Our plant joins a soft plug to a copper cup by hand. The work is dull and the output uneven, and some cups leave with the plug missing or upside down. Our automation team will build one bowl-fed assembly cell for this line. It takes both parts loose, presses them together, checks each assembly and separates good from bad.

The cup is 28 mm across, 16 mm high and weighs 70 g. The polyethylene plug is 16 mm across and 10 mm high, with a shallow hollow in its top. It needs about 270 N to go home. One operator tips in cups once a shift, tops up plugs and changes bins. The hall is dry and heated. The plant fits its own guard around the cell, and the guard's door switch must be able to stop it.

This is a mid-priced machine: it must last for years, but one cell can't pay for special tooling. We have a general machine shop with welding, machining and grinding. Local firms do sheet work, casting, moulding, printing, heat treatment and coating, and the usual automation suppliers deliver.

| Need | Target or limit |
|---|---|
| Quantity | 1 a year |
| Output | 500 assemblies an hour |
| Checks | plug present, upright and fully home |
| Pressing force available | 400 N |
| Part weight handled | up to 0.1 kg |
| Cups stored | 8 hours' work |
| Height for tipping in cups | 1,100 mm at most |
| Bin rims | good 600 mm, reject 230 mm above floor |
| Floor space, doors shut | 3,000 × 1,600 mm |
| Height | 2,400 mm |
| Mass without parts | 1,200 kg |
| Supply | 110 V, 60 Hz, 15 A outlet; 880 W running; air at 4.8 bar |
| Emergency stop | ISO 13850; release starts nothing; no raised tool drops |

## Design

## What 500 an hour asks for

One assembly every 7.2 s is slow enough for air slides working one after another. The cup store is the harder demand. Eight hours is 4,000 cups, or 280 kg, and they must be tipped in below 1,100 mm yet reach a bowl above the table.

| Choice | Taken | Alternative, and why it loses |
|---|---|---|
| Carrying the work | Dial with eight nests on a 200 mm radius | A straight line of seven stations at the same 153 mm pitch is 918 mm long. With a nest's width and the 692 mm cup bowl it fills 1,660 of the table's 1,700 mm, before any loader |
| Storing cups | Floor hopper and elevator, started by a level sensor | A bowl holding the shift's cups would add 280 kg to about 50 kg of tuned, vibrating mass |
| Lifting cups | Cleated belt at 85° | At 60° the same 1,644 mm lift runs about 805 mm further along the floor, making the cell 3,435 mm long |

## Eight stops around the dial

The sequence is load cup, check cup, place plug, idle, check plug, press and gauge, remove rejects, remove good parts. A third sensor confirms that the nest is empty before loading.

The dial is aluminium, 450 × 15 mm. A bought barrel-cam indexer turns it, accurate to 30 arcseconds. That is 0.03 mm at the nests, while the plug has 0.2 mm a side in the cup's lead-in.

The feet of the placers, loader and press sit on two dowels each, one in a hole and one in a slot. The slot takes up error in the dowels' distance, so these stations can come off and return to their places.

## Getting cups and plugs in line

The cup bowl is 500 mm across and the plug bowl 240 mm. Each has a spiral, a toothed ledge that drops wrongly turned parts into a return pan, and a fenced lane to the outlet. Slanted leaf springs tune the bowls to an estimated 59 Hz, just under the 60 Hz drive. The rims move 0.8 mm peak to peak.

Cups slide down a 39° track: 384 mm of fall over 474 mm. The bowl pushes them over its level start. At the foot only 30 mm of track is level, so the queue pushes the front cup to the loader. Plugs weigh 1.7 g and push poorly, so a small inline vibrator drives their level run. A shuttle then separates one plug at a time.

## Pressing without bending the dial

A 40 mm cylinder gives 0.48 × 0.785 × 40² = 603 N. At a 200 mm radius that would put 121 N m of tilt on the indexer. A fixed anvil therefore stands under the dial, shimmed to 0.05 mm clearance, and backs it up as it flexes.

The punch's nose enters the cup and stops on the plug alone. A 1 mm tip drops into the plug's hollow, or stands on an inverted plug. The gap between a fixed sensor and a flag on the ram then reads 2.5 mm for a good plug, 3.5 mm for an inverted one and 1 mm for none. But at full force the 6 mm tip puts 603 ÷ 28.3 = 21 N/mm² on an inverted plug, about twice soft polyethylene's yield. It can sink in and read as good, so before release the tip must be widened, within the 9 mm hollow, and the press's regulator turned down, but not below 400 N.

## Force needed and force given

| Axis | Needed | Given |
|---|---|---|
| Dial | 0.3 kg m² × 6.5 rad/s² = 2 N m, with 0.2 s ramps; the servo's rotor adds 0.00004 × 160² × 6.5 = 7 N m | 0.64 × 20 × 8 × 0.75 × 0.85 = 65 N m |
| Elevator | 46 N m from rest (estimate) | 50 N m rated, 90 peak |
| Cup bowl | 34 N m (estimate) | 39 N m |
| Plug bowl | 1.7 N m (estimate) | 4.7 N m |
| Placer reach | 1.4 kg to 0.4 m/s in 0.05 s = 11 N | 120 N on the rod side |
| Placer lift | 0.6 kg = 6 N | 66 N on the rod side |
| Gripper | 0.1 kg = 1 N | 40 N shared by two jaws; 8 N held at friction 0.2 |
| Press | 270 N | 603 N before seal friction |

## Making one of each

For a single cell, every made piece starts as stock, plate or sheet. Nothing needs a mould or pattern.

| Pieces | Material | Process and what it asks |
|---|---|---|
| Table frame, elevator stand | S235 tube | Sawn and welded; closed tubes need vents |
| Top plate, 25 mm | S235 | Cut from ground plate; drilled; dowel holes reamed in one set-up |
| Bowls, tracks, chute | Stainless 304 | Cut, rolled or folded, TIG welded; plain curves only, save a spun cone and a coiled spiral in each bowl |
| Hopper, elevator casing | S235 sheet | Cut, folded, painted |
| Dial, feet, posts, bowl carriers | 6061 aluminium | Cut, sawn or milled |
| Bowl bases | Cast iron | Turned from cast bar; their weight steadies the bowls |
| Leaf springs | Spring steel | Cut from hardened strip, edges rounded |
| Loader bed, pusher, shuttle, inline track | Tool steel O1 | Milled, hardened, ground; grooves have 0.5 mm roots |
| Nests | Phosphor bronze | Milled, pocket and dowel holes in one set-up |
| Ram, punch, anvil | C45 | Turned or faced, hardened; ram and anvil ground |
| Reject pipe | PVC | Sawn and cemented |

The top plate weighs 1.7 × 1.08 × 0.025 × 7,850 = 360 kg. Doubling its thickness would take the cell to about 1,300 kg, over the limit.

Indexer, servo, gearmotor, slides, grippers, valves, sensors and controls are bought. The indexer must be ordered with one dowel hole and one slot in its base.

## Lines, building and service

Tubes and leads rise through 24 mm bores in the placer posts. Slack loops pay out each reach's 100 mm stroke. Valves hang under the right end, feeder controls under the left, and the electrical cabinet hangs on the rear rails.

We weld and level the table, then fit indexer, dial, stations, bowls, tracks, outlets and controls. The elevator is built on its own castored stand and bolted to the table through slotted lugs, which follow the table's height from −5 to +30 mm. Unbolted, and with its motor cable and earth wire off, it can roll away for belt work. To clear a jam, the sensor forks lift off a track once their set screws are slack, and its roof rail comes off with two screws.

## Does it meet the brief?

| Target | Verdict |
|---|---|
| 1 a year | Met: no piece needs a mould or die; the spun cones need only a plain former |
| 500 an hour | To be tested; the timed moves add up to 6.0 s, or 600 an hour |
| Plug checks | Not shown for inverted plugs until the punch's tip is widened; then to be tested on master parts |
| 400 N | Met: 603 N, or 480 N if friction took a fifth |
| 0.1 kg parts | Met: 8 N of hold against 1 N |
| 8 hours of cups | Met: 420 kg ÷ 0.07 kg = 6,000 cups, 12 hours |
| Tipping height | Met: 980 mm against 1,100 mm |
| Bin rims | Met: outlets end 670 and 265 mm above the floor, over rims at 600 and 230 mm |
| Floor space | Met: 2,630 × 1,370 mm of 3,000 × 1,600 mm, doors shut |
| Height | Met: 2,080 mm of 2,400 mm |
| 1,200 kg | To be weighed; about 940 kg estimated |
| 880 W, 15 A | To be tested; 880 W estimated, which leaves nothing in hand. It is 8 A at unity power factor, but the drives draw more, so watts and amperes must be added up load by load before release |
| Air at 4.8 bar | Met: cylinder forces are worked out at this pressure |
| Emergency stop | To be tested; contactors and air drop out, the servo brake closes, check valves hold press and lifts, and a separate reset is needed |
| Years of service, middling price | Not shown; the makers' life ratings for slides, grippers and indexer must be checked at 500 cycles an hour, and quotes added up |

These weak spots stay open:

- There is no guard on the cell. It must not run in production until the plant's guard is fitted. That guard must also cover the elevator's open back and spout. Its door switch plugs into a socket on the cabinet, in series with the stop buttons.
- The gauge measures height, not force, so a loose plug of the right length passes. The plant must say whether to catch it; that would take a force sensor on the ram.
- The cup bowl has little drive in hand, and both bowls need final tuning on the machine. If its swing falls short, the cup bowl needs a stronger magnet.
- Sticky cups need a longer queue. At friction 0.63 the estimate is a full track of 23, yet the lower sensor fork frees the pusher at about 11. The cups' friction must be measured, and that fork moved up the track if they stick so. The hopper's floor slopes at 42° (tan 42° = 0.90), so that the last of these cups still slide to the belt; at 32° (tan 32° = 0.62) they would need raking off by hand. A hand in the hopper can still reach the cleats, which the level sensor can start at any moment, so before release the plant's guard must enclose the hopper too, and opening it must stop the belt. Tipping in cups will then halt the cell once a shift.
- The cabinet door needs about 1.3 m free behind the cell.

design.py (build123d, millimetres) builds the pieces and their assembly, and ends with product, the parts list, where each made piece names the folder of its shop programs. Its other words: bodies: what moves as one, the first standing still; joins: how the copies of a body hold; joints: a tree, each at 0 in the pose drawn; stops: copies that meet at the end of a range; couples: gears, screws, belts and cables; springs: their two ends; cables: drawn only; order: each copy with the way it comes from, and how far; show: about six seconds of the product at work; carries: the load of its use; yearly: how many are made in a year; spec: the ratings, loads, sizes and flows of such a product; drives: what moves each axis; tools: tool points with their payload. Part 1 of 7:

FILE: design.py
"""Bowl-fed dial assembly cell: it presses a plug into a cup, gauges it, and sorts good from bad."""

from functools import cache
from math import acos, atan2, cos, degrees, dist, hypot, radians, sin, sqrt, tan
from types import SimpleNamespace as Sizes

from build123d import *


UP, DOWN, RIGHT, LEFT, BACK, FRONT = (0, 0, 1), (0, 0, -1), (1, 0, 0), (-1, 0, 0), (0, 1, 0), (0, -1, 0)
ORIGIN, CUT = (0, 0, 0), Mode.SUBTRACT

# Metric screws: ISO 261 pitches, ISO 273 clearance holes, ISO 4762 heads
PITCH = {3: 0.5, 4: 0.7, 5: 0.8, 6: 1, 8: 1.25, 10: 1.5, 12: 1.75, 16: 2, 20: 2.5}
TAP_DRILL = {3: 2.5, 4: 3.3, 5: 4.2, 6: 5, 8: 6.8, 10: 8.5, 12: 10.2, 16: 14, 20: 17.5}
CLEAR = {3: 3.4, 4: 4.5, 5: 5.5, 6: 6.6, 8: 9, 10: 11, 12: 13.5, 16: 17.5}
COUNTERBORE = {4: 7.5, 5: 9.5, 6: 11, 8: 14.5, 10: 17.5}
CAP_HEAD = {3: 5.5, 4: 7, 5: 8.5, 6: 10, 8: 13, 10: 16, 12: 18, 16: 24}
HEX_KEY = {3: 2.5, 4: 3, 5: 4, 6: 5, 8: 6, 10: 8, 12: 10, 16: 14}
HEXAGON = {5: (8, 4.7, 3.5), 6: (10, 5.2, 4), 8: (13, 6.8, 5.3), 10: (16, 8.4, 6.4), 12: (18, 10.8, 7.5), 20: (30, 18, 12.5)}  # flats, nut height, head height
BUTTON_HEAD = {4: 7.6, 5: 9.5, 6: 10.5, 8: 14}
RIVET_NUT = {4: (6, 8), 6: (9, 12), 8: (11, 15)}  # hole, and length when set
LOCK_WASHER = {10: (16.6, 10.7, 2.5), 16: (25.4, 17, 3.4)}  # wedge-locking pairs: outside, bore, thickness
DOCK_WASHER = (16, 8.4, 1.6)  # ISO 7089
DOWEL_FIT = 0.02  # reamed under for a press, over for a slip
WELD_GAP = 0.1
LEAD_IN = 0.5
EDGE_BREAK = 0.3  # on the long cut edges that a hand meets; other cut and sawn edges are dressed by hand and drawn sharp
ROOT_R = 0.5  # in the corners of hardened grooves
GROMMET_T = 2

# The work
CUP_D, CUP_H, PLUG_D, PLUG_H = 28, 16, 16, 10
CUP_MOUTH, CUP_DEPTH, PLUG_GRIP = 18.4, 10.5, 0.08  # the plug goes home with about 270 N
STEP_DOWN = 0.5  # at each hand-over, so that a part meets no edge

# Table
TABLE_L, TABLE_W, TABLE_H, PLATE_T = 1700, 1080, 800, 25
TUBE, TUBE_WALL, LEG_IN = 80, 4, 50
UNDER = TABLE_H - PLATE_T
LEG_X, LEG_Y = (LEG_IN, TABLE_L - LEG_IN), (LEG_IN, TABLE_W - LEG_IN)
LONG_RAIL, SHORT_RAIL = TABLE_L - 2 * LEG_IN - TUBE, TABLE_W - 2 * LEG_IN - TUBE
UPPER_Z, LOWER_Z, FOOT_RAIL_Y = UNDER - TUBE / 2, 160, 270
FOOT_PLATE_Z, FOOT_PLATE_T = 40, 20
LEG_Z = FOOT_PLATE_Z + FOOT_PLATE_T
PAD, PAD_T, PAD_X = 50, 15, (330, 720, 1370)
CABLE_WAY, LEAD_WAY = 24, 14  # clear ways for a station's tubes and for a single lead

# Dial and stations; heights count from the table's top
DIAL_X, DIAL_Y, DIAL_D, DIAL_T, DIAL_Z = 1210, 495, 450, 15, 145
NESTS, NEST_R, NEST_T, POCKET_DEPTH, POCKET_D = 8, 200, 12, 4, CUP_D + 0.2
NEST_X, NEST_W, POCKET_LEAD = (-34, 24), 50, 1
FENCE_X, FENCE_H = -15.3, 3  # the step that stops the cup over its pocket
STEP = 360 / NESTS
PRESS_AT = 5
LOAD_AT = PRESS_AT + 5 * STEP
SENSORS_AT = (PRESS_AT + 4 * STEP, PRESS_AT + STEP, LOAD_AT + 17)  # cup present, plug present, nest empty
DIAL_TOP = DIAL_Z + DIAL_T
NEST_TOP = DIAL_TOP + NEST_T
CUP_Z = NEST_TOP - POCKET_DEPTH
CUP_TOP = CUP_Z + CUP_H
PLUG_Z = CUP_TOP - 2  # a placed plug stands in the cup's lead-in
PLUG_TOP = CUP_TOP - CUP_DEPTH + PLUG_H  # a pressed one stands on the floor of the bore
FOOT_T, POST_SCREW_X = 15, 24
# Two dowels, in a hole and a slot, locate the indexer and each foot on the table; a dowel and a diamond pin locate each post on its foot
NARROW_FOOT = Sizes(length=120, width=70, bolt_x=48, bolt_y=22, pin=(26, 16))
WIDE_FOOT = Sizes(length=170, width=100, bolt_x=70, bolt_y=35, pin=(44, 0))
PIN_D, PIN_L, PIN_LAND = 8, 15, 2.2  # each pin is pressed in and stands out by this length
PIN_SLOT = 1  # between the slot's centres: it takes up an error in the dowels' distance
STAND_SCREW_X = 12

# Barrel-cam indexer, worm reducer and servo
INDEXER_L, INDEXER_W, INDEXER_H, INDEXER_TOP = 230, 250, 105, 132
PILOT_D, TURRET_D, DIAL_BOLT_R = 60, 120, 47.5
ROLLER_R, ROLLER_D, ROLLER_Z = 78.5, 16, 76
CAM_Y, CAM_Z, CAM_D, CAM_L, CAMSHAFT_D, CAM_BEARING_X = 76, 50, 74, 90, 25, 88
WORM_RATIO, WORM_CENTRES, REDUCER_T, REDUCER_W = 20, 40, 70, 96
SERVO_SQUARE, SERVO_L, SERVO_BOLTS, SERVO_SOCKETS = 60, 130, 49.5, (75, 115)

# Air slide tables: fixing and tapped holes count from the nose
SLIDE_W, SLIDE_HOLE_Y, SLIDE_TABLE_T, SLIDE_GRIP = 50, 18, 10, 12
REACH = Sizes(stroke=100, bore=20, height=34, length=160, fixing=(50, 100), tapped=(12, 76))
LIFT = Sizes(stroke=50, bore=16, height=30, length=110, fixing=(30, 58), tapped=(12, 76))
LOADER = Sizes(stroke=125, bore=20, height=34, length=185, fixing=(50, 100), tapped=(135, 170))
ESCAPE = Sizes(stroke=25, bore=16, height=30, length=85, fixing=(30, 58), tapped=(12, 76))
THROTTLE_L, ELBOW_OUTLET = 16, (0, -14, 9)

# Placers: name, station, and how far the reach stands in
PLACERS = (("plug", PRESS_AT + 3 * STEP, 0), ("reject", PRESS_AT - STEP, 0), ("unload", PRESS_AT - 2 * STEP, REACH.stroke))
PICK_R = NEST_R + REACH.stroke
POST_L, POST_W, POST_H = 70, 50, 280
ADAPTER_T, CROSS_PLATE_W, CROSS_PLATE_H = 10, 80, 100
GRIPPER_L, GRIPPER_T, GRIPPER_H, GRIPPER_Z, JAW_STROKE, JAW_FACE = 44, 22, 50, 259, 5, 15
PINION_D = 8
FINGER_T, FINGER_W, FINGER_SCREWS = 8, 10, (-5, -11.5)
JAW_GRIP = JAW_STROKE - 1  # the fingers meet the part before the jaws meet their stops
REACH_Z, LIFT_Z = FOOT_T + POST_H - SLIDE_W / 2, 255
LIFT_Y = -GRIPPER_T / 2 - ADAPTER_T - LIFT.height
REACH_Y = LIFT_Y - ADAPTER_T - REACH.height
REACH_X = PICK_R - sum(REACH.tapped) / 2
POST_X, POST_Y = REACH_X + sum(REACH.fixing) / 2, REACH_Y - POST_W / 2

# Cup loader
LOADER_X, LOADER_Z, LOADER_BLOCK_X, LOADER_BLOCK_L, LOADER_BLOCK_W = 355, 115, 445, 110, 70
LOAD_R = NEST_R + LOADER.stroke - 8  # the cup enters 8 ahead of the pusher's vee
BED_X, BED_W, BED_T, BED_GROOVE, BED_TONGUE, BED_POST_AT, BED_STAND_SCREW_X = (227, 350), 50, 20, 10, 55, 43, 24
BED_ENTRY = 28  # from the track's end to the pusher's axis: only one cup lies level behind the one that waits
BED_SLOT, BED_FLOOR = CUP_D + 1, NEST_TOP + STEP_DOWN
BED_Z = BED_FLOOR + BED_GROOVE - BED_T
PUSHER_T, PUSHER_Z, PUSHER_VEE, PUSHER_HEEL = 8, BED_FLOOR + 0.5, 120, 50

# Plug escapement and inline track, in the frame of the press station
PICK_X, PICK_Y = -PICK_R * cos(radians(STEP)), PICK_R * sin(radians(STEP))
INLINE_Y, INLINE_L, INLINE_W, INLINE_T, INLINE_GROOVE = PICK_Y + ESCAPE.stroke, 140, 30, 25, PLUG_H + 2
INLINE_ROOF_T, INLINE_NOSE, SIGHT_SLOT = 2, (16, 12), 5  # the nose reaches over the shuttle's pocket
AIR_GAP, BOWL_GAP, BOWL_STEP = 1, 2.5, 2  # between what vibrates and what stands; a bowl also settles on its mounts
INLINE_FLOOR = PLUG_Z + STEP_DOWN
INLINE_X = PICK_X + PLUG_D / 2 + 0.5 + AIR_GAP + INLINE_L / 2
VIBRATOR_L, VIBRATOR_W, VIBRATOR_H, INLINE_SWING = 110, 32, 70, 0.2
VIBRATOR_Z = INLINE_FLOOR + INLINE_GROOVE - INLINE_T - VIBRATOR_H
SHUTTLE_T, SHUTTLE_POCKET, SHUTTLE_L, SHUTTLE_SLOT = 15, 6, 80, PLUG_D + 1  # the pocket stops a plug above its centre of mass
SHUTTLE_Z = PLUG_Z + SHUTTLE_POCKET - SHUTTLE_T
SHUTTLE_OFFSET = SLIDE_W / 2 - PLUG_D / 2 - 0.5

# Press
COLUMN_X, COLUMN_L, COLUMN_W, COLUMN_TOP = 305, 110, 90, 360
GUIDE_X, GUIDE_W, GUIDE_T = (-40, 50), 80, 40  # from the ram's axis
MAST_T, MAST_W, MAST_TOP = 25, 60, 670
PRESS_BORE, PRESS_STROKE, CYLINDER_SQUARE, CYLINDER_L = 40, 50, 50, 155
RAM_D, RAM_L, PUNCH_D, PUNCH_L, PUNCH_STUD = 20, 180, 22, 20, 14
NOSE_D, NOSE_L, PROBE_D, PROBE_L = 14, 4, 6, 1
COUPLING_D, COUPLING_L, COUPLING_STUD, ROD_STUD = 24, 36, 18, 16
BUSH_D, BUSH_BORE, BUSH_FLANGE_D, BUSH_FLANGE_T = 26, RAM_D + 0.03, 30, 4
FLAG_X, FLAG_W, FLAG_T = (-32, GUIDE_X[1] - MAST_T - 0.5), 50, 4.6
GAUGE_X, GAUGE_D, GAUGE_L, GAUGE_SCREW_Z = -20, 8, 50, 28
ANVIL_D, SHIM_T = 30, 1  # the shim is peeled until the faced dial passes 0.05 over the anvil
ANVIL_H = DIAL_Z - SHIM_T - 0.05
TOMMY_D = 5.5  # cross holes by which ram and punch are tightened
PRESS_HOME = PRESS_STROKE - 1.5  # the plug is home before the piston meets its end
RAM_Z = PLUG_TOP + PRESS_HOME + PUNCH_L

# Feeders; heights count from the table's top, angles clockwise from where the spiral leaves the wall
# Bending flat and on edge between their clamps, the leaves tune each bowl against its base to 59 Hz, just under the 60 Hz drive
# At full swing the rim moves 0.8 peak to peak and the spiral lifts with over 2 g, so that dry and oily parts hop up it alike
SLANT, PACKS, TRACK_T = 30, 3, 3
RISER_T, RISER_WALL, COVER_T, COVER_SEAM, COVER_ARC, COVER_SCREW_DROP = 20, 4, 1.5, 105, 119.5, 12
PAN_TURN, PAN_FLAT, EXIT_WINDOW, RETURN_WINDOW, DEFLECTOR_ARC, NOTCHES = 65, 5, 40, 24, 30, 6
EXIT_FENCE_AT = 110  # just past the selector's teeth
PAN_HOLE, PAN_HOLE_D = (-138, 146), 14  # a pick frees parts in the large pan through it; it stands clear of the rolled knee
LARGE = Sizes(
    drum_d=440, drum_h=85, riser_d=530, mount_r=190, mount_d=50, mount_h=20, mount_m=8, base_d=460, base_t=50, skirt=15,
    room=180, pack_r=170, leaves=2, leaf_l=180, leaf_w=33, leaf_t=6, clamp=25, clamp_t=8, spacer_t=2, bolt_m=12, bolt_l=40,
    block_w=70, block_h=30, block_back=25, block_m=8, magnet_w=130, magnet_h=110, magnet_foot=10, stud_m=10, stud_l=90, gap=0.7, armature_t=20,
    carrier_d=510, carrier_t=25, centre_m=16, hub_d=160, seat_d=130, cone_h=30, wall_r=250, wall_t=2, wall_h=280,
    track_w=40, pitch=64, turns=2.75, pan_r=344, pan_z=30, pan_top=228, pan_end=225, outlet=258, swing=0.09,
    window_h=30, return_h=36, ledge=10, tooth=21, tooth_w=5, tooth_pitch=20, lane=CUP_D + 3, fence_h=12, pull=400,
)
SMALL = Sizes(
    drum_d=240, drum_h=110, riser_d=290, mount_r=85, mount_d=30, mount_h=30, mount_m=6, base_d=225, base_t=60, skirt=32,
    room=130, pack_r=78, leaves=1, leaf_l=130, leaf_w=22, leaf_t=3, clamp=17, clamp_t=6, spacer_t=0, bolt_m=8, bolt_l=20,
    block_w=30, block_h=22, block_back=20, block_m=5, magnet_w=74, magnet_h=80, magnet_foot=6, stud_m=6, stud_l=65, gap=0.5, armature_t=12,
    carrier_d=240, carrier_t=12, centre_m=10, hub_d=70, seat_d=50, cone_h=17, wall_r=120, wall_t=1.5, wall_h=88,
    track_w=20, pitch=29, turns=2, pan_r=166, pan_z=20, pan_top=80, pan_end=160, outlet=195, swing=0.19,
    window_h=18, return_h=18, ledge=6, tooth=12, tooth_w=3, tooth_pitch=11, lane=PLUG_D + 1.6, fence_h=8, pull=105,
)
for f in (LARGE, SMALL):
    f.base_z = f.drum_h + RISER_T + f.mount_h
    f.base_top = f.base_z + f.base_t
    f.carrier_z = f.base_top + f.room
    f.bowl_z = f.carrier_z + f.carrier_t
    f.magnet_z = f.carrier_z - f.armature_t - f.gap - f.magnet_h
    f.pack_t = f.leaves * f.leaf_t + f.spacer_t
    f.rise = f.pitch * f.turns
    f.floor_r = f.wall_r - f.wall_t - WELD_GAP
    f.spiral_r = f.floor_r - f.track_w / 2
    f.spiral_start = 360 * f.turns + 0.1
    f.outlet_z = f.bowl_z + f.rise + TRACK_T
    f.outlet_r = f.pan_r - f.lane / 2
LARGE_X, LARGE_Y, SMALL_X = 305, 540, 270  # SMALL_X counts along the press station
WEIGHT_T, WEIGHT_Z, WEIGHT_H, WEIGHT_ARC = 8, 50, 160, (20, 82)  # the plate that balances the large pan

# Gravity tracks; x counts from the bowl's outlet
CHEEK_T, CHEEK_LIP, EAR_L, EAR_SCREWS = 2, 2, 40, (10, 26)  # the screws count down from the post's top
ROOF_H, ROOF_SPACER_D = 16, 10  # the roof is a narrow rail on two screws, with a way for a pick on each side
EAR_SLOT, EAR_PLAY = 6, 2  # a track is set for height in its slots; its free ear clears the post
# The bowl pushes the cups over the level start; eight or more on the slope push them on to the pusher
CUP_TRACK = Sizes(
    width=32, clear=CUP_H + 3, bend=80, lead=(150, 30), top=LARGE.outlet_z - BOWL_STEP, low=BED_FLOOR + STEP_DOWN, posts=((200, 485), (540, 210)),
    roof_t=8, lugs=(0.18, 0.85), eyes=(0.11, 0.62), beam_z=CUP_H / 2,
)
PLUG_TRACK = Sizes(
    width=18, clear=PLUG_H + 3, bend=60, lead=(35, 35), top=SMALL.outlet_z - BOWL_STEP, low=INLINE_FLOOR + STEP_DOWN, posts=((75, 355), (210, 230)),
    roof_t=6, lugs=(0.12, 0.85), eyes=(0.3,), beam_z=PLUG_H / 2,
)
LOAD_DX, LOAD_DY = DIAL_X + LOAD_R * cos(radians(LOAD_AT)) - LARGE_X, DIAL_Y + LOAD_R * sin(radians(LOAD_AT)) - LARGE_Y
LARGE_OUTLET_AT = degrees(atan2(LOAD_DY, LOAD_DX) + acos(LARGE.outlet_r / hypot(LOAD_DX, LOAD_DY)))
ENTRY_AT = LARGE_OUTLET_AT + 90 - LOAD_AT  # the way up the track, seen from the loader
CUP_TRACK.run = sqrt(LOAD_DX**2 + LOAD_DY**2 - LARGE.outlet_r**2) - BED_ENTRY - AIR_GAP
PLUG_TRACK.run = SMALL_X - INLINE_X - INLINE_L / 2 - AIR_GAP
TRACK_POST_T, TRACK_POST_WING, TRACK_POST_FOOT, WING_Z = 20, 95, -40, (285, 480)
AMPLIFIER_Z, AMPLIFIER_T, AMPLIFIER_SCREW_Z = (165, 245), 18, 20

# Chute and reject pipe (2 inch schedule 40)
CHUTE_X, CHUTE_W, CHUTE_Y, CHUTE_Z, CHUTE_T = 1220, 88, (-80, 228), (-130, 168), 1.5
CHUTE_LUG, CHUTE_LUG_T, CHUTE_LUG_Y = 30, 4, 30
PIPE_D, PIPE_WALL, PIPE_LEAN, ELBOW_Z, ELBOW_LEG, SOCKET = 60.3, 3.9, 22.5, -85, 15, 25
FUNNEL_D, FUNNEL_Z, FUNNEL_H, SLOPE_PIPE_L = 72, 115, 55, 460
DROP_PIPE_L = FUNNEL_Z + SOCKET - ELBOW_Z - ELBOW_LEG
COLLAR, COLLAR_T, COLLAR_BOLTS = 80, 15, 30

# Poles
POLE_D, POLE_WALL, LIGHT_POLE, LIGHT_POLE_L, LEVEL_POLE, LEVEL_POLE_L = 20, 5, (450, 900), 825, (523, 850), 765
POLE_BASE_D, POLE_BASE_T, POLE_HUB_D, POLE_HUB_H, POLE_BOLT_R, POLE_PLAY = 70, 10, 36, 40, 27, 0.25
ARM_AT, ARM_D, ARM_Z, ARM_X, ARM_OFFSET, CROSS_CLAMP = 215, 15, 745, (-150, 320), 22, 30

# Operator panel
PANEL_AT, PANEL_TURN, PANEL_W, PANEL_H, PANEL_D, PANEL_SETBACK, BOX_T, BOX_LIP = (170, 72), 55, 332, 305, 170, 95, 2, 22
BRACKET_L, BRACKET_W, BRACKET_T = 240, 130, 15
PANEL_FLOOR_T = 6
SCREEN_W, SCREEN_H, SCREEN_AT, BUTTONS_AT, BUTTON_PITCH, BUTTON_HOLE = 210, 150, 140, 268, 78, 22.5  # IEC 60947-5-1 holes
RESET_AT = (-22, 132, PANEL_H)
STOP_BOX_AT, STOP_BOX = (1607, 300), (96, 84, 62)

# Under the table
CONTROL_X, CONTROL_Y, CONTROL_FLANGE, HANGER_T, CONTROL_SCREW_X = (15, 365), 296, 46, 4, (150, 320)
VARIACS, OUTLET_BOXES, RECTIFIER = ((165, 605), (300, 605), (300, 345)), ((52, 470), (52, 398), (52, 326)), (172, 362)
VALVE_X, VALVE_PLATE_Y, VALVE_PLATE_Z = TABLE_L - LEG_IN - TUBE / 2, (500, 985), (375, 770)
MANIFOLD_Y, MANIFOLD_L, MANIFOLD_Z, VALVES, VALVE_PITCH = 835, 230, (655, 595, 535, 475), 4, 56
SENSOR_BLOCK_Z, AIR_UNIT_Y, FILTER_Z, DUMP_Z = 412, 545, 510, 640
END_RAIL_HOLES, CABINET_SCREW_X = (85, 290), (-650, 450)
CONTROL_EARTH, FRAME_EARTH = [(60, CONTROL_Y + HANGER_T, 600)], [(-20, -TUBE / 2, 0)]
CABINET_X, CABINET_W, CABINET_H, CABINET_D = 750, 1300, 645, 200  # depth
CABINET_Z = (UPPER_Z + LOWER_Z) / 2
BOSS_D, BOSS_H, CHASSIS_W, CHASSIS_Z, DIN_L, DIN_Z = 20, 15, 1100, (-230, 170), 1000, (-80, 100)
GLAND_X, GLAND_Z = (-440, -380, -320, -260, -200, -140, 200, 260, 320, 380), 220

# Elevator: x toward the bowl, z up the belt from the tail pulley
ELEVATOR_AT, ELEVATOR_LEAN, CENTRES = (-253, 455, 300), 5, 1650
SIDE_X, SIDE_Y, SIDE_T, SIDE_FLANGE, SIDE_Z = 100, 98, 4, 132, (-115, 1770)
SIDE_OUT, FLANGE_SCREW_Y = SIDE_Y + SIDE_T, 120
DRUM_D, DRUM_WALL, DRUM_L, DISC_T = 120, 4, 164, 6
SHAFT_D, JOURNAL_D, SHOULDER_Y, TAIL_END, HEAD_END = 25, 20, 88, 138, 222
BELT_T, BELT_W, CLEAT_W, CLEAT_H, CLEAT_T, CLEAT_LEAN, CLEATS_A_RUN = 3, 192, 170, 28, 12, 24, 21  # round a pulley the tips clear the casing by 5
RIB_Y, RIB_H = (DRUM_L / 2 + 0.5, DRUM_L / 2 + 6.5), 4  # two ribs inside the belt flank the drums and keep it in line
COVER_X = DRUM_D / 2 + BELT_T + 60  # cups that ride two deep pass under the cover, and so does a finger on a cleat's tip (ISO 13854)
HOOD_Z = SIDE_Z[1] + 2
BEARING_BOLTS, NUT_PLATE_T, TAKE_UP = 45, 8, 10  # UCFL204
BED_SCREW_X, BED_SCREW_Z, SPACER_X, SPACER_Z, SPACER_D = -34, (150, 600, 1050, 1500), 35, (250, 825, 1400), 20
JACK_Y, JACK_Z, JACK_BLOCK, SLIDER_T, SLIDER_Y = 12, 70, 20, 3, DRUM_L / 2 - 1
GEARBOX_Y, GEARBOX_T, STANDOFF_D, KEY, KEY_L, KEY_Y = 145, 80, 16, 6, 40, 190  # DIN 6885 key
HOPPER_SCREW_Z, COVER_SCREW_Z, SPOUT_SCREW_X, SPOUT_SCREW_Z = (-35, 200, 430, 630), (720, 1210, 1700), 88, (1400, 1625)
SPOUT_T, SPOUT_FLOOR, SPOUT_ROOF = 1.5, ((101, 1372), (368, 1222)), ((380, 1308), (103, 1655))
HOPPER_X, HOPPER_Y, HOPPER_RIM, HOPPER_KNEE, HOPPER_THROAT, HOPPER_T = -617, 320, 680, 560, 90, 3  # plumb, from the tail pulley; the floor falls at 42 degrees and sheds sticky cups
HOPPER_WALL_T = 4
STAND_X, STAND_W, STAND_TUBE, STAND_WALL, STAND_TOP, CASTOR_PLATE_T = (-930, 10), 610, 60, 4, 175, 15
STAND_PAD_W, STAND_PAD_T = 40, 15
DOCK_W, DOCK_T, DOCK_Z, DOCK_SLOT = 44, 6, (125, 205), (-5, 30)  # the table is levelled first; the slots follow its feet
ANGLE_X, ANGLE_L, ANGLE_LEG, ANGLE_T, ANGLE_BOLT_X, ANGLE_BOLT_Z = -5, 170, 60, 8, 66, 34


# ---------------------------------------------------------------- patterns and features


def both(value, about=0):
    return (about - value, about + value)


def grid(xs, ys, zs):
    """Every point with one of these x, y and z; each is a number or several."""
    xs, ys, zs = (v if isinstance(v, (tuple, list)) else (v,) for v in (xs, ys, zs))
    return [(x, y, z) for x in xs for y in ys for z in zs]


def polar(radius, angle):
    return (radius * cos(radians(angle)), radius * sin(radians(angle)))


def circle_of(count, radius, z, start=0):
    return [(*polar(radius, start + k * 360 / count), z) for k in range(count)]


def seats(points, way=UP):
    """A place at each point, with its z along way."""
    return [Location(Plane(p, x_dir=BACK if abs(way[0]) == 1 else RIGHT if way[0] == 0 else UP, z_dir=way)) for p in points]


def within(frames, places):
    """Each of the places in each of the frames."""
    return [frame * place for frame in (frames if isinstance(frames, list) else [frames]) for place in places]


def spot(frame, point=ORIGIN):
    return tuple((frame * Pos(*point)).position)


def heading(frame, way):
    return tuple(round(a - b, 9) for a, b in zip(spot(frame, way), spot(frame)))


def block(xs, ys, zs, radius=0, mode=Mode.ADD):
    """A box between its faces, with the upright edges rounded."""
    with BuildSketch(Plane.XY.offset(zs[0])) as plan:
        with Locations((sum(xs) / 2, sum(ys) / 2)):
            Rectangle(xs[1] - xs[0], ys[1] - ys[0])
        if radius:
            fillet(plan.vertices(), radius)
    extrude(plan.sketch, zs[1] - zs[0], mode=mode)


def slab(plane, outline, thickness, radius=0, mode=Mode.ADD):
    """An outline on a plane, extruded along the plane's normal."""
    with BuildSketch(plane) as face:
        Polygon(*outline, align=None)
        if radius:
            fillet(face.vertices(), radius)
    extrude(face.sketch, thickness, dir=plane.z_dir, mode=mode)


def turned(profile, start=0, arc=360, mode=Mode.ADD):
    """A profile of (radius, z) revolved about z."""
    with BuildSketch(Plane.XZ.rotated((0, 0, start))) as half:
        Polygon(*profile, align=None)
    revolve(half.sketch, Axis.Z, arc, mode=mode)


def hoop(radii, zs, start=0, arc=360, mode=Mode.ADD):
    turned([(radii[0], zs[0]), (radii[1], zs[0]), (radii[1], zs[1]), (radii[0], zs[1])], start, arc, mode)


def bosses(points, way, d, length):
    with Locations(*seats(points, way)):
        Cylinder(d / 2, length, align=(Align.CENTER, Align.CENTER, Align.MIN))


def holes(points, way, d, depth):
    """Holes into the face that looks along way."""
    with Locations(*seats(points, way)):
        Cylinder(d / 2, depth, align=(Align.CENTER, Align.CENTER, Align.MAX), mode=CUT)


def tapped(points, way, m, depth):
    """Blind threads, drilled three pitches deeper."""
    holes(points, way, TAP_DRILL[m], depth + 3 * PITCH[m])
    holes(points, way, m, depth)


def counterbored(points, way, m, through):
    holes(points, way, CLEAR[m], through)
    holes(points, way, COUNTERBORE[m], m + 1)


def nut_holes(points, way, m, wall):
    """Holes for rivet nuts."""
    holes(points, way, RIVET_NUT[m][0] + 0.1, wall)


def dowel_seats(first, second, thickness):
    """A hole and a slot that points at it, through a flange that stands on z = 0."""
    holes([(*first[:2], thickness)], UP, PIN_D + DOWEL_FIT, thickness)
    with BuildSketch() as plan:
        with Locations(second[:2]):
            SlotCenterToCenter(PIN_SLOT, PIN_D + DOWEL_FIT, rotation=degrees(atan2(second[1] - first[1], second[0] - first[0])))
    extrude(plan.sketch, thickness, mode=CUT)
    chamfer(edges(Select.LAST).group_by(Axis.Z)[0], LEAD_IN)


def hexagon(flats, zs, mode=Mode.ADD):
    with BuildSketch(Plane.XY.offset(zs[0])) as face:
        RegularPolygon(flats / 2, 6, major_radius=False)
    extrude(face.sketch, zs[1] - zs[0], mode=mode)


def folded(plane, line, sides, width, radius=None, path_radius=None):
    """A sheet folded along a line and extruded by width. Its faces lie sides[0] and sides[1] to the left of the line.
    The bends have this inside radius, or are concentric with a line rounded by path_radius."""
    points = [Vector(*p) for p in line]
    ways = [(b - a).normalized() for a, b in zip(points, points[1:])]
    lefts = [Vector(-w.Y, w.X) for w in (ways[0], *ways, ways[-1])]
    faces = [[p + (a + b) * (side / (1 + a.dot(b))) for p, a, b in zip(points, lefts, lefts[1:])] for side in sides]
    with BuildSketch(plane) as section:
        Polygon(*faces[0], *faces[1][::-1], align=None)
        for k in range(1, len(points) - 1):
            turn = 1 if ways[k - 1].cross(ways[k]).Z > 0 else -1
            centre = turn * path_radius if path_radius else sides[turn > 0] + turn * radius
            for side, face in zip(sides, faces):
                fillet(section.vertices().sort_by_distance(face[k])[0], abs(centre - side))
    extrude(section.sketch, width, dir=plane.z_dir)


def broad_faces(sheet, thickness):
    """The flat faces of a sheet, without the narrow ones that the laser leaves."""
    return sheet.faces().filter_by(GeomType.PLANE).filter_by(lambda face: 2 * face.area > thickness * face.outer_wire().length)


def cut_edges(sheet, thickness, faces=None):
    """The cut outline of a sheet on these broad faces, or on all."""
    broad = broad_faces(sheet, thickness)
    cut = [edge for face in sheet.faces().filter_by(GeomType.PLANE) if face not in broad for edge in face.edges()]
    return ShapeList(edge for face in faces or broad for edge in face.outer_wire().edges() if edge in cut)


def break_edges(edges, size):
    """With a size of 0 the piece stays as the laser leaves it."""
    if size:
        chamfer(edges, size)


def square_tube(size, wall, length):
    """A length of hollow section along x, about its middle."""
    with BuildSketch(Plane.YZ) as section:
        RectangleRounded(size, size, 2 * wall)
        RectangleRounded(size - 2 * wall, size - 2 * wall, wall, mode=CUT)
    extrude(section.sketch, length / 2, both=True)


# ---------------------------------------------------------------- standard parts


@cache
def make_fastener(name):
    """Cap screw, button screw, hexagon bolt, set screw, stud, nut or dowel, by its standard name."""
    kind, size = name.split()
    m, length = [int(v) for v in f"{size}x0".lstrip("M").split("x")][:2]
    with BuildPart() as part:
        if kind == "ISO4032":
            hexagon(HEXAGON[m][0], (0, HEXAGON[m][1]))
            Hole(m / 2)
        else:
            bosses([ORIGIN], UP if kind == "ISO2338" else DOWN, m, length)
            chamfer(part.edges().sort_by(Axis.Z)[0], min(0.12 * m, 0.6))
        if kind == "ISO4762":
            bosses([ORIGIN], UP, CAP_HEAD[m], m)
            hexagon(HEX_KEY[m], (0.45 * m, m), CUT)
        elif kind == "ISO7380":
            r = BUTTON_HEAD[m] / 2
            turned([(0, 0), (r, 0), (r, 0.1 * m), (0.8 * r, 0.35 * m), (0.42 * r, 0.55 * m), (0, 0.55 * m)])
            hexagon(0.6 * m, (0.2 * m, m), CUT)
        elif kind == "ISO4017":
            hexagon(HEXAGON[m][0], (0, HEXAGON[m][2]))
        elif kind == "ISO4026":
            hexagon(m / 2, (-m / 2, 0), CUT)
    return part.part


def make_rivet_nut(m):
    # its small head and its set bulge are left off
    hole, length = RIVET_NUT[m]
    with BuildPart() as part:
        hoop((m / 2, hole / 2 + 0.07), (-length, 0))
    return part.part


def make_grommet(bore, length):
    """Its flange lies on the face z = 0."""
    r = bore / 2 + GROMMET_T
    with BuildPart() as part:
        turned([(bore / 2, -length), (r + 0.1, -length), (r + 0.1, 0), (r + GROMMET_T, 0), (r + GROMMET_T, GROMMET_T), (bore / 2, GROMMET_T)])
    return part.part


def make_key():
    with BuildPart() as part:
        with BuildSketch():
            SlotOverall(KEY_L, KEY)
        extrude(amount=KEY)
    return part.part


def make_diamond_pin():
    """Its head bears only on two lands, across x, and so takes up an error in the distance from its round partner."""
    with BuildPart() as part:
        bosses([(0, 0, -PIN_L)], UP, PIN_D, 2 * PIN_L)
        chamfer(part.edges().filter_by(GeomType.CIRCLE), LEAD_IN)
        relief = [(0.4 * PIN_D, 0), (PIN_D, 0), (PIN_D, PIN_D / 2), (PIN_LAND / 2, PIN_D / 2)]
        for sx, sy, _ in grid(both(1), both(1), 0):
            slab(Plane.XY, [(sx * x, sy * y) for x, y in relief], PIN_L, mode=CUT)
    return part.part


def make_gland():
    with BuildPart() as part:
        turned([(0, -8), (8, -8), (8, 5), (10.5, 5), (10.5, 19), (7.5, 25), (0, 25)])
        hexagon(19, (0, 3.5))
        Hole(5.5)
    return part.part


def make_gland_nut():
    with BuildPart() as part:
        hexagon(20, (-BOX_T - 4, -BOX_T))
        Hole(8)
    return part.part


def make_throttle():
    with BuildPart() as part:
        turned([(0, -4), (2.5, -4), (2.5, 0), (4, 0), (4, THROTTLE_L - 2), (4.5, THROTTLE_L - 2), (4.5, THROTTLE_L), (0, THROTTLE_L)])
        hexagon(9, (0, 5))
        Hole(1.25)
    return part.part


def make_elbow_throttle():
    with BuildPart() as part:
        turned([(0, -4), (2.5, -4), (2.5, 0), (4.4, 0), (4.4, THROTTLE_L - 2), (0, THROTTLE_L - 2)])
        hexagon(9, (0, 4))
        bosses([ELBOW_OUTLET], BACK, 8, -ELBOW_OUTLET[1])
        holes([ELBOW_OUTLET], FRONT, 2.2, -ELBOW_OUTLET[1])
        holes([(0, 0, -4)], DOWN, 2.5, THROTTLE_L)
    return part.part


# ---------------------------------------------------------------- table


def make_leg():
    with BuildPart() as part:
        square_tube(TUBE, TUBE_WALL, UNDER - LEG_Z)
    return part.part


def rail(length, nuts=(), m=8, size=TUBE, wall=TUBE_WALL):
    """A frame tube with a weld vent in one side, and holes for rivet nuts in the same side."""
    with BuildPart() as part:
        square_tube(size, wall, length)
        holes([(0, size / 2, 0)], BACK, 4.5, wall)  # vent
        if nuts:
            nut_holes(grid(nuts, size / 2, 0), BACK, m, wall)
    return part.part


def make_front_rail():
    return rail(LONG_RAIL)


def make_rear_rail():
    return rail(LONG_RAIL, CABINET_SCREW_X)


def make_foot_rail():
    return rail(LONG_RAIL, [x - TABLE_L / 2 for x in CONTROL_SCREW_X], 6)


def make_short_rail():
    return rail(SHORT_RAIL)


def make_end_rail():
    return rail(SHORT_RAIL, END_RAIL_HOLES)


def make_dock_rail():
    with BuildPart() as part:
        add(rail(SHORT_RAIL, [y - TABLE_W / 2 for y in DOCK_Y]))
        nut_holes(FRAME_EARTH, FRONT, 4, TUBE_WALL)
    return part.part


def square_pad(size, thickness, hole):
    with BuildPart() as part:
        block(both(size / 2), both(size / 2), (0, thickness), 6)
        Hole(hole / 2)
    return part.part


def make_foot_plate():
    return square_pad(TUBE - TUBE_WALL, FOOT_PLATE_T, 20)


def make_plate_pad():
    return square_pad(PAD, PAD_T, CLEAR[12])


def make_levelling_foot():
    with BuildPart() as part:
        turned([(0, 0), (40, 0), (40, 7), (34, 11), (10, 14), (10, 90), (0, 90)])
        hexagon(24, (12, 20))
    return part.part


def make_top_plate(edge=EDGE_BREAK):
    def under(*names):
        return [(*spot(at)[:2], PLATE_T) for name in names for at in AT[name]]

    with BuildPart() as part:
        block((0, TABLE_L), (0, TABLE_W), (0, PLATE_T), 5)
        break_edges(cut_edges(part, PLATE_T), edge)
        holes(under("Plate screw"), UP, 12, PLATE_T)
        holes(under("Indexer screw", "Large riser screw", "Small riser screw"), UP, 10, PLATE_T)
        holes(under("Foot screw", "Bracket screw"), UP, 8, PLATE_T)
        holes(under("Foot dowel", "Indexer dowel"), UP, PIN_D - DOWEL_FIT, PLATE_T)
        holes(under("Chute screw", "Chute lug screw", "Collar screw", "Pole base screw", "Hanger screw"), UP, 6, PLATE_T)
        holes(under("Stand screw", "Stop box screw"), UP, CLEAR[6], PLATE_T)
        holes(under("Anvil screw"), UP, CLEAR[10], PLATE_T)
        holes([(x, y, PLATE_T) for x, y, _ in CABLE_WAYS], UP, CABLE_WAY + 2 * GROMMET_T, PLATE_T)
        holes([(x, y, PLATE_T) for x, y, _ in LEAD_WAYS], UP, LEAD_WAY + 2 * GROMMET_T, PLATE_T)
        holes(under("Drop pipe"), UP, PIPE_D + 0.7, PLATE_T)
        tapped(PLATE_EARTHS, DOWN, 4, 10)
    return part.part


# ---------------------------------------------------------------- bowl drives under their covers


def mount_points(f, z):
    return circle_of(PACKS, f.mount_r, z, 60)


def riser_points(f, z):
    return circle_of(PACKS, f.mount_r, z)


def stud_points(f, z):
    return grid(both(f.magnet_w / 2 - f.stud_m - 2), both(f.magnet_w / 2 - f.stud_m - 2), z)


def armature_points(f, z):
    return grid(both(f.magnet_w / 4), 0, z)


def earth_point(f, z):
    return [(-0.75 * f.magnet_w, 0, z)]


def block_points(f, z):
    return grid(both(0.28 * f.block_w), f.block_back - 1.5 * f.block_m, z)


def block_places(f, upper):
    """Spring blocks about the feeder's axis, on the face z = 0: standing on it, or hanging under it."""
    return [Rot(Z=k * 360 / PACKS) * Pos(f.pack_r, 0, 0) * Rot(X=180 * upper) for k in range(PACKS)]


def block_bolt(f):
    """Where the spring bolt enters its block, and the way that face looks."""
    pack = Pos(Z=f.room / 2) * Rot(X=-SLANT)
    return spot(pack, (0, f.pack_t / 2, (f.clamp - f.leaf_l) / 2)), heading(pack, FRONT)


def cover_screws(f, radius, z):
    """Point and outward way of each screw round the drive cover."""
    return [((*polar(radius, a), z), (*polar(1, a), 0)) for k in range(PACKS) for a in both(15, COVER_SEAM + k * 360 / PACKS)]


def riser_drum(f):
    with BuildPart() as part:
        hoop((f.drum_d / 2 - RISER_WALL, f.drum_d / 2), (0, f.drum_h))
    return part.part


def riser_plate(f, edge):
    with BuildPart() as part:
        bosses([ORIGIN], UP, f.riser_d, RISER_T)
        break_edges(part.edges().filter_by(GeomType.CIRCLE), edge)
        Hole(LEAD_WAY / 2 + GROMMET_T)
        holes(riser_points(f, RISER_T), UP, CLEAR[10], RISER_T)
        holes(mount_points(f, RISER_T), UP, f.mount_m, RISER_T)
    return part.part


def rubber_mount(f):
    with BuildPart() as part:
        bosses([ORIGIN], UP, f.mount_d, f.mount_h)
        bosses([ORIGIN], DOWN, f.mount_m, 15)
        holes([(0, 0, f.mount_h)], UP, f.mount_m, 12)
    return part.part


def feeder_base(f):
    with BuildPart() as part:
        bosses([ORIGIN], UP, f.base_d, f.base_t)
        chamfer(part.edges().sort_by(Axis.Z)[-1], 1)
        Hole(LEAD_WAY / 2 + GROMMET_T)
        holes(mount_points(f, f.base_t), UP, CLEAR[f.mount_m], f.base_t)
        tapped(earth_point(f, f.base_t), UP, 4, 10)
        tapped(stud_points(f, f.base_t), UP, f.stud_m, 2 * f.stud_m)
        tapped([spot(at, p) for at in block_places(f, False) for p in block_points(f, f.base_t)], UP, f.block_m, 2.5 * f.block_m)
        for point, way in cover_screws(f, f.base_d / 2, f.base_t - COVER_SCREW_DROP):
            tapped([point], way, 5, 11)
    return part.part


def spring_block(f):
    point, way = block_bolt(f)
    toe = point[1] - point[2] * tan(radians(SLANT))
    outline = [(toe, 0), (f.block_back, 0), (f.block_back, f.block_h), (toe + f.block_h * tan(radians(SLANT)), f.block_h)]
    with BuildPart() as part:
        slab(Plane.YZ.offset(-f.block_w / 2), outline, f.block_w)
        holes(block_points(f, f.block_h), UP, CLEAR[f.block_m], f.block_h)
        tapped([point], way, f.bolt_m, 1.75 * f.bolt_m)
    return part.part


def spring_leaf(f):
    with BuildPart() as part:
        block(both(f.leaf_w / 2), both(f.leaf_l / 2), (0, f.leaf_t), 2)
        holes(grid(0, both((f.leaf_l - f.clamp) / 2), f.leaf_t), UP, CLEAR[f.bolt_m], f.leaf_t)
    return part.part


def spring_pad(f, thickness, heel=0):
    with BuildPart() as part:
        block(both(f.block_w / 2), (-f.clamp / 2 - heel, f.clamp / 2), (0, thickness), 2)
        Hole(CLEAR[f.bolt_m] / 2)
    return part.part


def spring_clamp(f):
    """Its heel ends just off the base or carrier, so that it cannot turn with its bolt."""
    (_, _, z), way = block_bolt(f)
    return spring_pad(f, f.clamp_t, round((z + f.pack_t * way[2]) / cos(radians(SLANT)) - f.clamp / 2 - 0.2, 1))


def spring_bolt(f):
    """Its serrated flange locks it."""
    flats, _, head = HEXAGON[f.bolt_m]
    with BuildPart() as part:
        bosses([ORIGIN], DOWN, f.bolt_m, f.bolt_l)
        chamfer(part.edges().sort_by(Axis.Z)[0], LEAD_IN)
        bosses([ORIGIN], UP, 2.2 * f.bolt_m, 2.5)
        hexagon(flats, (0, head + 2.5))
    return part.part


def magnet(f):
    """An E core with its potted coil, on a foot plate."""
    w, h = f.magnet_w, f.magnet_h
    with BuildPart() as part:
        block(both(w / 2), both(w / 2), (0, f.magnet_foot), 5)
        block(both(0.4 * w), both(0.16 * w), (0, h))
        for x in both(0.19 * w):
            block(both(0.08 * w, x), both(w), (0.9 * h, h), mode=CUT)
        block(both(0.26 * w), both(0.28 * w), (0.4 * h, 0.88 * h), 6)
        holes(stud_points(f, f.magnet_foot), UP, CLEAR[f.stud_m], f.magnet_foot)
    return part.part


def armature(f):
    with BuildPart() as part:
        block(both(0.4 * f.magnet_w), both(0.16 * f.magnet_w), (-f.armature_t, 0))
        holes(armature_points(f, 0), UP, f.block_m, f.armature_t - 2)
    return part.part


def carrier(f):
    with BuildPart() as part:
        bosses([ORIGIN], UP, f.carrier_d, f.carrier_t)
        Hole(f.centre_m / 2)
        counterbored(armature_points(f, f.carrier_t), UP, f.block_m, f.carrier_t)
        tapped(earth_point(f, 0), DOWN, 4, 12)
        holes([spot(at, p) for at in block_places(f, True) for p in block_points(f, 0)], DOWN, f.block_m, f.carrier_t)
    return part.part


def drive_cover(f):
    """One of three shells, each over a spring pack."""
    with BuildPart() as part:
        hoop((f.base_d / 2, f.base_d / 2 + COVER_T), (0, f.base_t - f.skirt + f.room - 3), COVER_SEAM, COVER_ARC)
        for point, way in cover_screws(f, f.base_d / 2 + COVER_T, f.base_t - COVER_SCREW_DROP - f.skirt)[1:3]:
            holes([point], way, CLEAR[5], 2 * COVER_T)
    return part.part


# ---------------------------------------------------------------- bowls


def pan_knee(f):
    """The length of the pan wall's straight, and the radius of the knee that follows it."""
    turn = radians(PAN_TURN)
    knee_r = (f.wall_r - f.pan_r * cos(turn) - PAN_FLAT * sin(turn)) / (1 - cos(turn))
    return (f.pan_r - knee_r) * sin(turn) - PAN_FLAT * cos(turn), knee_r


def pan_line(f, out, end):
    """The return pan's wall in plan, moved outward by out: off the bowl at a tangent, round a knee, and on about the axis."""
    straight, knee_r = pan_knee(f)
    joint = Vector(polar(f.pan_r + out, -PAN_TURN))
    knee = joint + Vector(polar(PAN_FLAT, 90 - PAN_TURN))
    Line((f.wall_r + out, 0), (f.wall_r + out, -straight))
    RadiusArc((f.wall_r + out, -straight), knee, knee_r + out)
    Line(knee, joint)
    ThreePointArc(joint, polar(f.pan_r + out, -(PAN_TURN + end) / 2), polar(f.pan_r + out, -end))
    return (f.wall_r + out, 0), polar(f.pan_r + out, -end)


def pan_band(f, sides, zs):
    with BuildSketch(Plane.XY.offset(zs[0])) as plan:
        with BuildLine():
            for ends in zip(pan_line(f, sides[0], f.outlet), pan_line(f, sides[1], f.outlet)):
                Line(*ends)
        make_face()
    extrude(plan.sketch, zs[1] - zs[0], dir=UP)


def bowl_floor(f):
    """It is open in the middle, so that the hub clamps it far from the axis. The spiral's foot sinks into a notch."""
    notch = 360 * TRACK_T / f.pitch
    with BuildPart() as part:
        bosses([ORIGIN], UP, 2 * f.floor_r, TRACK_T)
        Hole(f.seat_d / 2)
        hoop((f.floor_r - f.track_w - 0.5, f.wall_r), (0, TRACK_T), 360 * f.turns - notch, notch + 0.3, CUT)
    return part.part


def cone_line(f):
    """The underside of the cone that sheds parts to the spiral."""
    rim = f.floor_r - f.track_w - 8
    return [(CLEAR[f.centre_m] / 2, f.cone_h), (f.hub_d / 2 + 2, f.cone_h), (rim, 0)]


def bowl_cone(f):
    hole, knee, rim = cone_line(f)
    slope = atan2(f.cone_h, rim[0] - knee[0])
    with BuildPart() as part:
        top = f.cone_h + f.wall_t
        turned([hole, knee, rim, (rim[0] + f.wall_t * sin(slope), f.wall_t * cos(slope)), (knee[0] + f.wall_t * tan(slope / 2), top), (hole[0], top)])
    return part.part


def sleeve(d, bore, length):
    with BuildPart() as part:
        bosses([ORIGIN], UP, d, length)
        Hole(bore / 2)
    return part.part


def bowl_wall(f, edge):
    through = (f.wall_r - 5, f.wall_r + 5)
    with BuildPart() as part:
        hoop((f.wall_r - f.wall_t, f.wall_r), (0, f.wall_h), 50)
        break_edges(part.edges().group_by(Axis.Z)[-1], edge)
        hoop(through, (f.rise, f.rise + f.window_h), -EXIT_WINDOW, EXIT_WINDOW, CUT)  # out to the selector; too low for a part on its side
        hoop(through, (f.pan_z + f.wall_t, f.pan_z + f.wall_t + f.return_h), 1 - f.pan_end, RETURN_WINDOW, CUT)  # back from the pan
        if f is LARGE:
            hoop(through, (f.pan_top - 8, f.pan_top + 10), 13, 8, CUT)  # sight window
    return part.part


def bowl_spiral(f):
    """A flat bar coiled on edge; it climbs clockwise and ends at angle 0."""
    with BuildPart() as part:
        path = Edge.make_helix(f.pitch, f.rise, f.spiral_r, (0, 0, TRACK_T / 2), lefthand=True).rotate(Axis.Z, f.spiral_start)
        with BuildSketch(Plane(path @ 0, x_dir=(*polar(1, f.spiral_start), 0), z_dir=path % 0)):
            Rectangle(f.track_w, TRACK_T)
        sweep(path=path, is_frenet=True)
    return part.part


def bowl_selector(f):
    """The track narrows to a ledge with teeth. A part on its closed face spans them; one on its hollow face tips into the pan."""
    width, start = f.track_w + f.wall_t, -PAN_TURN - 15
    pitch = degrees(f.tooth_pitch / (f.pan_r - f.tooth))
    with BuildPart() as part:
        pan_band(f, (-width, -WELD_GAP), (0, TRACK_T))
        hoop((f.wall_r, f.pan_r - f.tooth), (0, TRACK_T), start - (NOTCHES - 1) * pitch, (NOTCHES - 1) * pitch, CUT)
        with BuildSketch():
            with PolarLocations(f.pan_r - f.ledge, NOTCHES, start, -NOTCHES * pitch):
                RectangleRounded(width, f.tooth_pitch - f.tooth_w, 1, align=(Align.MAX, Align.CENTER))
        extrude(amount=TRACK_T, mode=CUT)
    return part.part


def lead_fence(f):
    """The bowl drives parts round in circles. From the selector's inner edge, this fence leads them out to the pan's wall in single file."""
    straight, knee_r = pan_knee(f)
    radius = knee_r - f.lane
    corner = (f.wall_r - f.lane, -straight - radius * tan(radians(PAN_TURN / 2)))
    with BuildPart() as part:
        folded(Plane.XY, [(f.wall_r - f.track_w, 0), corner, polar(f.pan_r - f.lane, -PAN_TURN)], (-f.wall_t, 0), f.fence_h, path_radius=radius)
    return part.part


def exit_fence(f):
    """It keeps the row in its lane up to the outlet; a row that backs up spills at the teeth, over the pan."""
    with BuildPart() as part:
        hoop((f.pan_r - f.lane - f.wall_t, f.pan_r - f.lane), (0, f.fence_h), -f.outlet, f.outlet - EXIT_FENCE_AT)
    return part.part


def pan_wall(f, edge):
    """Past the pan's end it runs on to the outlet as a low fence."""
    beyond, around = f.outlet - f.pan_end, (f.pan_r - 5, f.pan_r + 5)
    with BuildPart() as part:
        pan_band(f, (0, f.wall_t), (f.pan_z, f.pan_top))
        hoop(around, (0, f.rise - 8), -f.outlet - 1, beyond, CUT)
        hoop(around, (f.rise + 0.8 * f.window_h, f.wall_h), -f.outlet - 1, beyond, CUT)
        break_edges(part.edges().filter_by(GeomType.CIRCLE), edge)
        if f is LARGE:
            holes([(f.wall_r, *PAN_HOLE)], LEFT, PAN_HOLE_D, f.wall_t)
    return part.part


def pan_floor(f):
    with BuildPart() as part:
        with BuildSketch():
            with BuildLine():
                start, end = pan_line(f, -WELD_GAP, f.pan_end)
                Polyline(end, (0, 0), start)
            make_face()
            Circle(f.wall_r + WELD_GAP, mode=CUT)
            with Locations((f.wall_r, 0)):
                Rectangle(0.2 * f.wall_r, 0.5 * f.wall_r, mode=CUT)  # blunts the tip
        extrude(amount=f.wall_t, dir=UP)
    return part.part

def deflector_line(f):
    """From the bowl's wall outward and upstream to the pan's wall."""
    return polar(f.wall_r + WELD_GAP, 1 - f.pan_end), polar(f.pan_r - 0.75 * f.wall_t, DEFLECTOR_ARC - f.pan_end)


def pan_end(f):
    """It stands aslant, and steers the pan's parts back through the wall."""
    with BuildPart() as part:
        block((0, round(dist(*deflector_line(f)), 1)), (0, f.rise - f.pan_z - f.wall_t), (0, f.wall_t))
    return part.part


def make_balance_plate(edge=EDGE_BREAK):
    with BuildPart() as part:
        hoop((LARGE.wall_r + WELD_GAP, LARGE.wall_r + WELD_GAP + WEIGHT_T), (0, WEIGHT_H), WEIGHT_ARC[0], WEIGHT_ARC[1] - WEIGHT_ARC[0])
        break_edges(part.edges().filter_by(GeomType.CIRCLE), edge)
    return part.part


def make_leaf_spacer():
    return spring_pad(LARGE, LARGE.spacer_t)


def make_large_riser_drum():
    return riser_drum(LARGE)


def make_large_riser_plate(edge=EDGE_BREAK):
    return riser_plate(LARGE, edge)


def make_large_rubber_mount():
    return rubber_mount(LARGE)


def make_large_base():
    return feeder_base(LARGE)


def make_large_spring_block():
    return spring_block(LARGE)


def make_large_leaf_spring():
    return spring_leaf(LARGE)


def make_large_spring_clamp():
    return spring_clamp(LARGE)


def make_large_spring_bolt():
    return spring_bolt(LARGE)


def make_large_centre_washer():
    return sleeve(*LOCK_WASHER[LARGE.centre_m])


def make_large_magnet():
    return magnet(LARGE)


def make_large_armature():
    return armature(LARGE)


def make_large_carrier():
    return carrier(LARGE)


def make_large_drive_cover():
    return drive_cover(LARGE)


def make_large_bowl_floor():
    return bowl_floor(LARGE)


def make_large_bowl_hub():
    return sleeve(LARGE.hub_d, CLEAR[LARGE.centre_m], LARGE.cone_h)


def make_large_bowl_cone():
    return bowl_cone(LARGE)


def make_large_bowl_wall(edge=EDGE_BREAK):
    return bowl_wall(LARGE, edge)


def make_large_spiral():
    return bowl_spiral(LARGE)


def make_large_selector():
    return bowl_selector(LARGE)


def make_large_lead_fence():
    return lead_fence(LARGE)


def make_large_exit_fence():
    return exit_fence(LARGE)


def make_large_pan_wall(edge=EDGE_BREAK):
    return pan_wall(LARGE, edge)


def make_large_pan_floor():
    return pan_floor(LARGE)


def make_large_pan_end():
    return pan_end(LARGE)


def make_small_riser_drum():
    return riser_drum(SMALL)


def make_small_riser_plate(edge=EDGE_BREAK):
    return riser_plate(SMALL, edge)


def make_small_rubber_mount():
    return rubber_mount(SMALL)


def make_small_base():
    return feeder_base(SMALL)


def make_small_spring_block():
    return spring_block(SMALL)


def make_small_leaf_spring():
    return spring_leaf(SMALL)


def make_small_spring_clamp():
    return spring_clamp(SMALL)


def make_small_spring_bolt():
    return spring_bolt(SMALL)


def make_small_centre_washer():
    return sleeve(*LOCK_WASHER[SMALL.centre_m])


def make_small_magnet():
    return magnet(SMALL)


def make_small_armature():
    return armature(SMALL)


def make_small_carrier():
    return carrier(SMALL)


def make_small_drive_cover():
    return drive_cover(SMALL)


def make_small_bowl_floor():
    return bowl_floor(SMALL)


def make_small_bowl_hub():
    return sleeve(SMALL.hub_d, CLEAR[SMALL.centre_m], SMALL.cone_h)


def make_small_bowl_cone():
    return bowl_cone(SMALL)


def make_small_bowl_wall(edge=EDGE_BREAK):
    return bowl_wall(SMALL, edge)


def make_small_spiral():
    return bowl_spiral(SMALL)


def make_small_selector():
    return bowl_selector(SMALL)


def make_small_lead_fence():
    return lead_fence(SMALL)


def make_small_exit_fence():
    return exit_fence(SMALL)


def make_small_pan_wall(edge=EDGE_BREAK):
    return pan_wall(SMALL, edge)


def make_small_pan_floor():
    return pan_floor(SMALL)


def make_small_pan_end():
    return pan_end(SMALL)


# ---------------------------------------------------------------- gravity tracks


def track_line(t):
    return [(BOWL_GAP, t.top), (t.lead[0], t.top), (t.run - t.lead[1], t.low), (t.run, t.low)]


def ear_screws(top):
    return [top - drop for drop in EAR_SCREWS]


def track_points(t, y):
    """The screws through a track's ears."""
    return [(x, y, z) for x, top in t.posts for z in ear_screws(top)]


def track_eye(t, share):
    """A place on the track's slope, with x down it and z off its floor."""
    _, (x0, z0), (x1, z1), _ = track_line(t)
    return Pos(x0 + share * (x1 - x0), 0, z0 + share * (z1 - z0)) * Rot(Y=degrees(atan2(z0 - z1, x1 - x0)))


def roof_screws(t, y):
    return [spot(track_eye(t, share), (0, y, t.clear + ROOF_H / 2)) for share in t.lugs]


def track_floor(t):
    with BuildPart() as part:
        folded(Plane.XZ.offset(-t.width / 2), track_line(t), (-TRACK_T, 0), t.width, path_radius=t.bend)
    return part.part


def track_roof(t, edge):
    with BuildPart() as part:
        folded(Plane.XZ.offset(-t.roof_t / 2), track_line(t), (t.clear, t.clear + ROOF_H), t.roof_t, path_radius=t.bend)
        break_edges(cut_edges(part, t.roof_t), edge)
        holes(roof_screws(t, t.roof_t / 2), BACK, CLEAR[5], t.roof_t)
    return part.part


def roof_spacer(t):
    return sleeve(ROOF_SPACER_D, CLEAR[5], (t.width - t.roof_t) / 2)
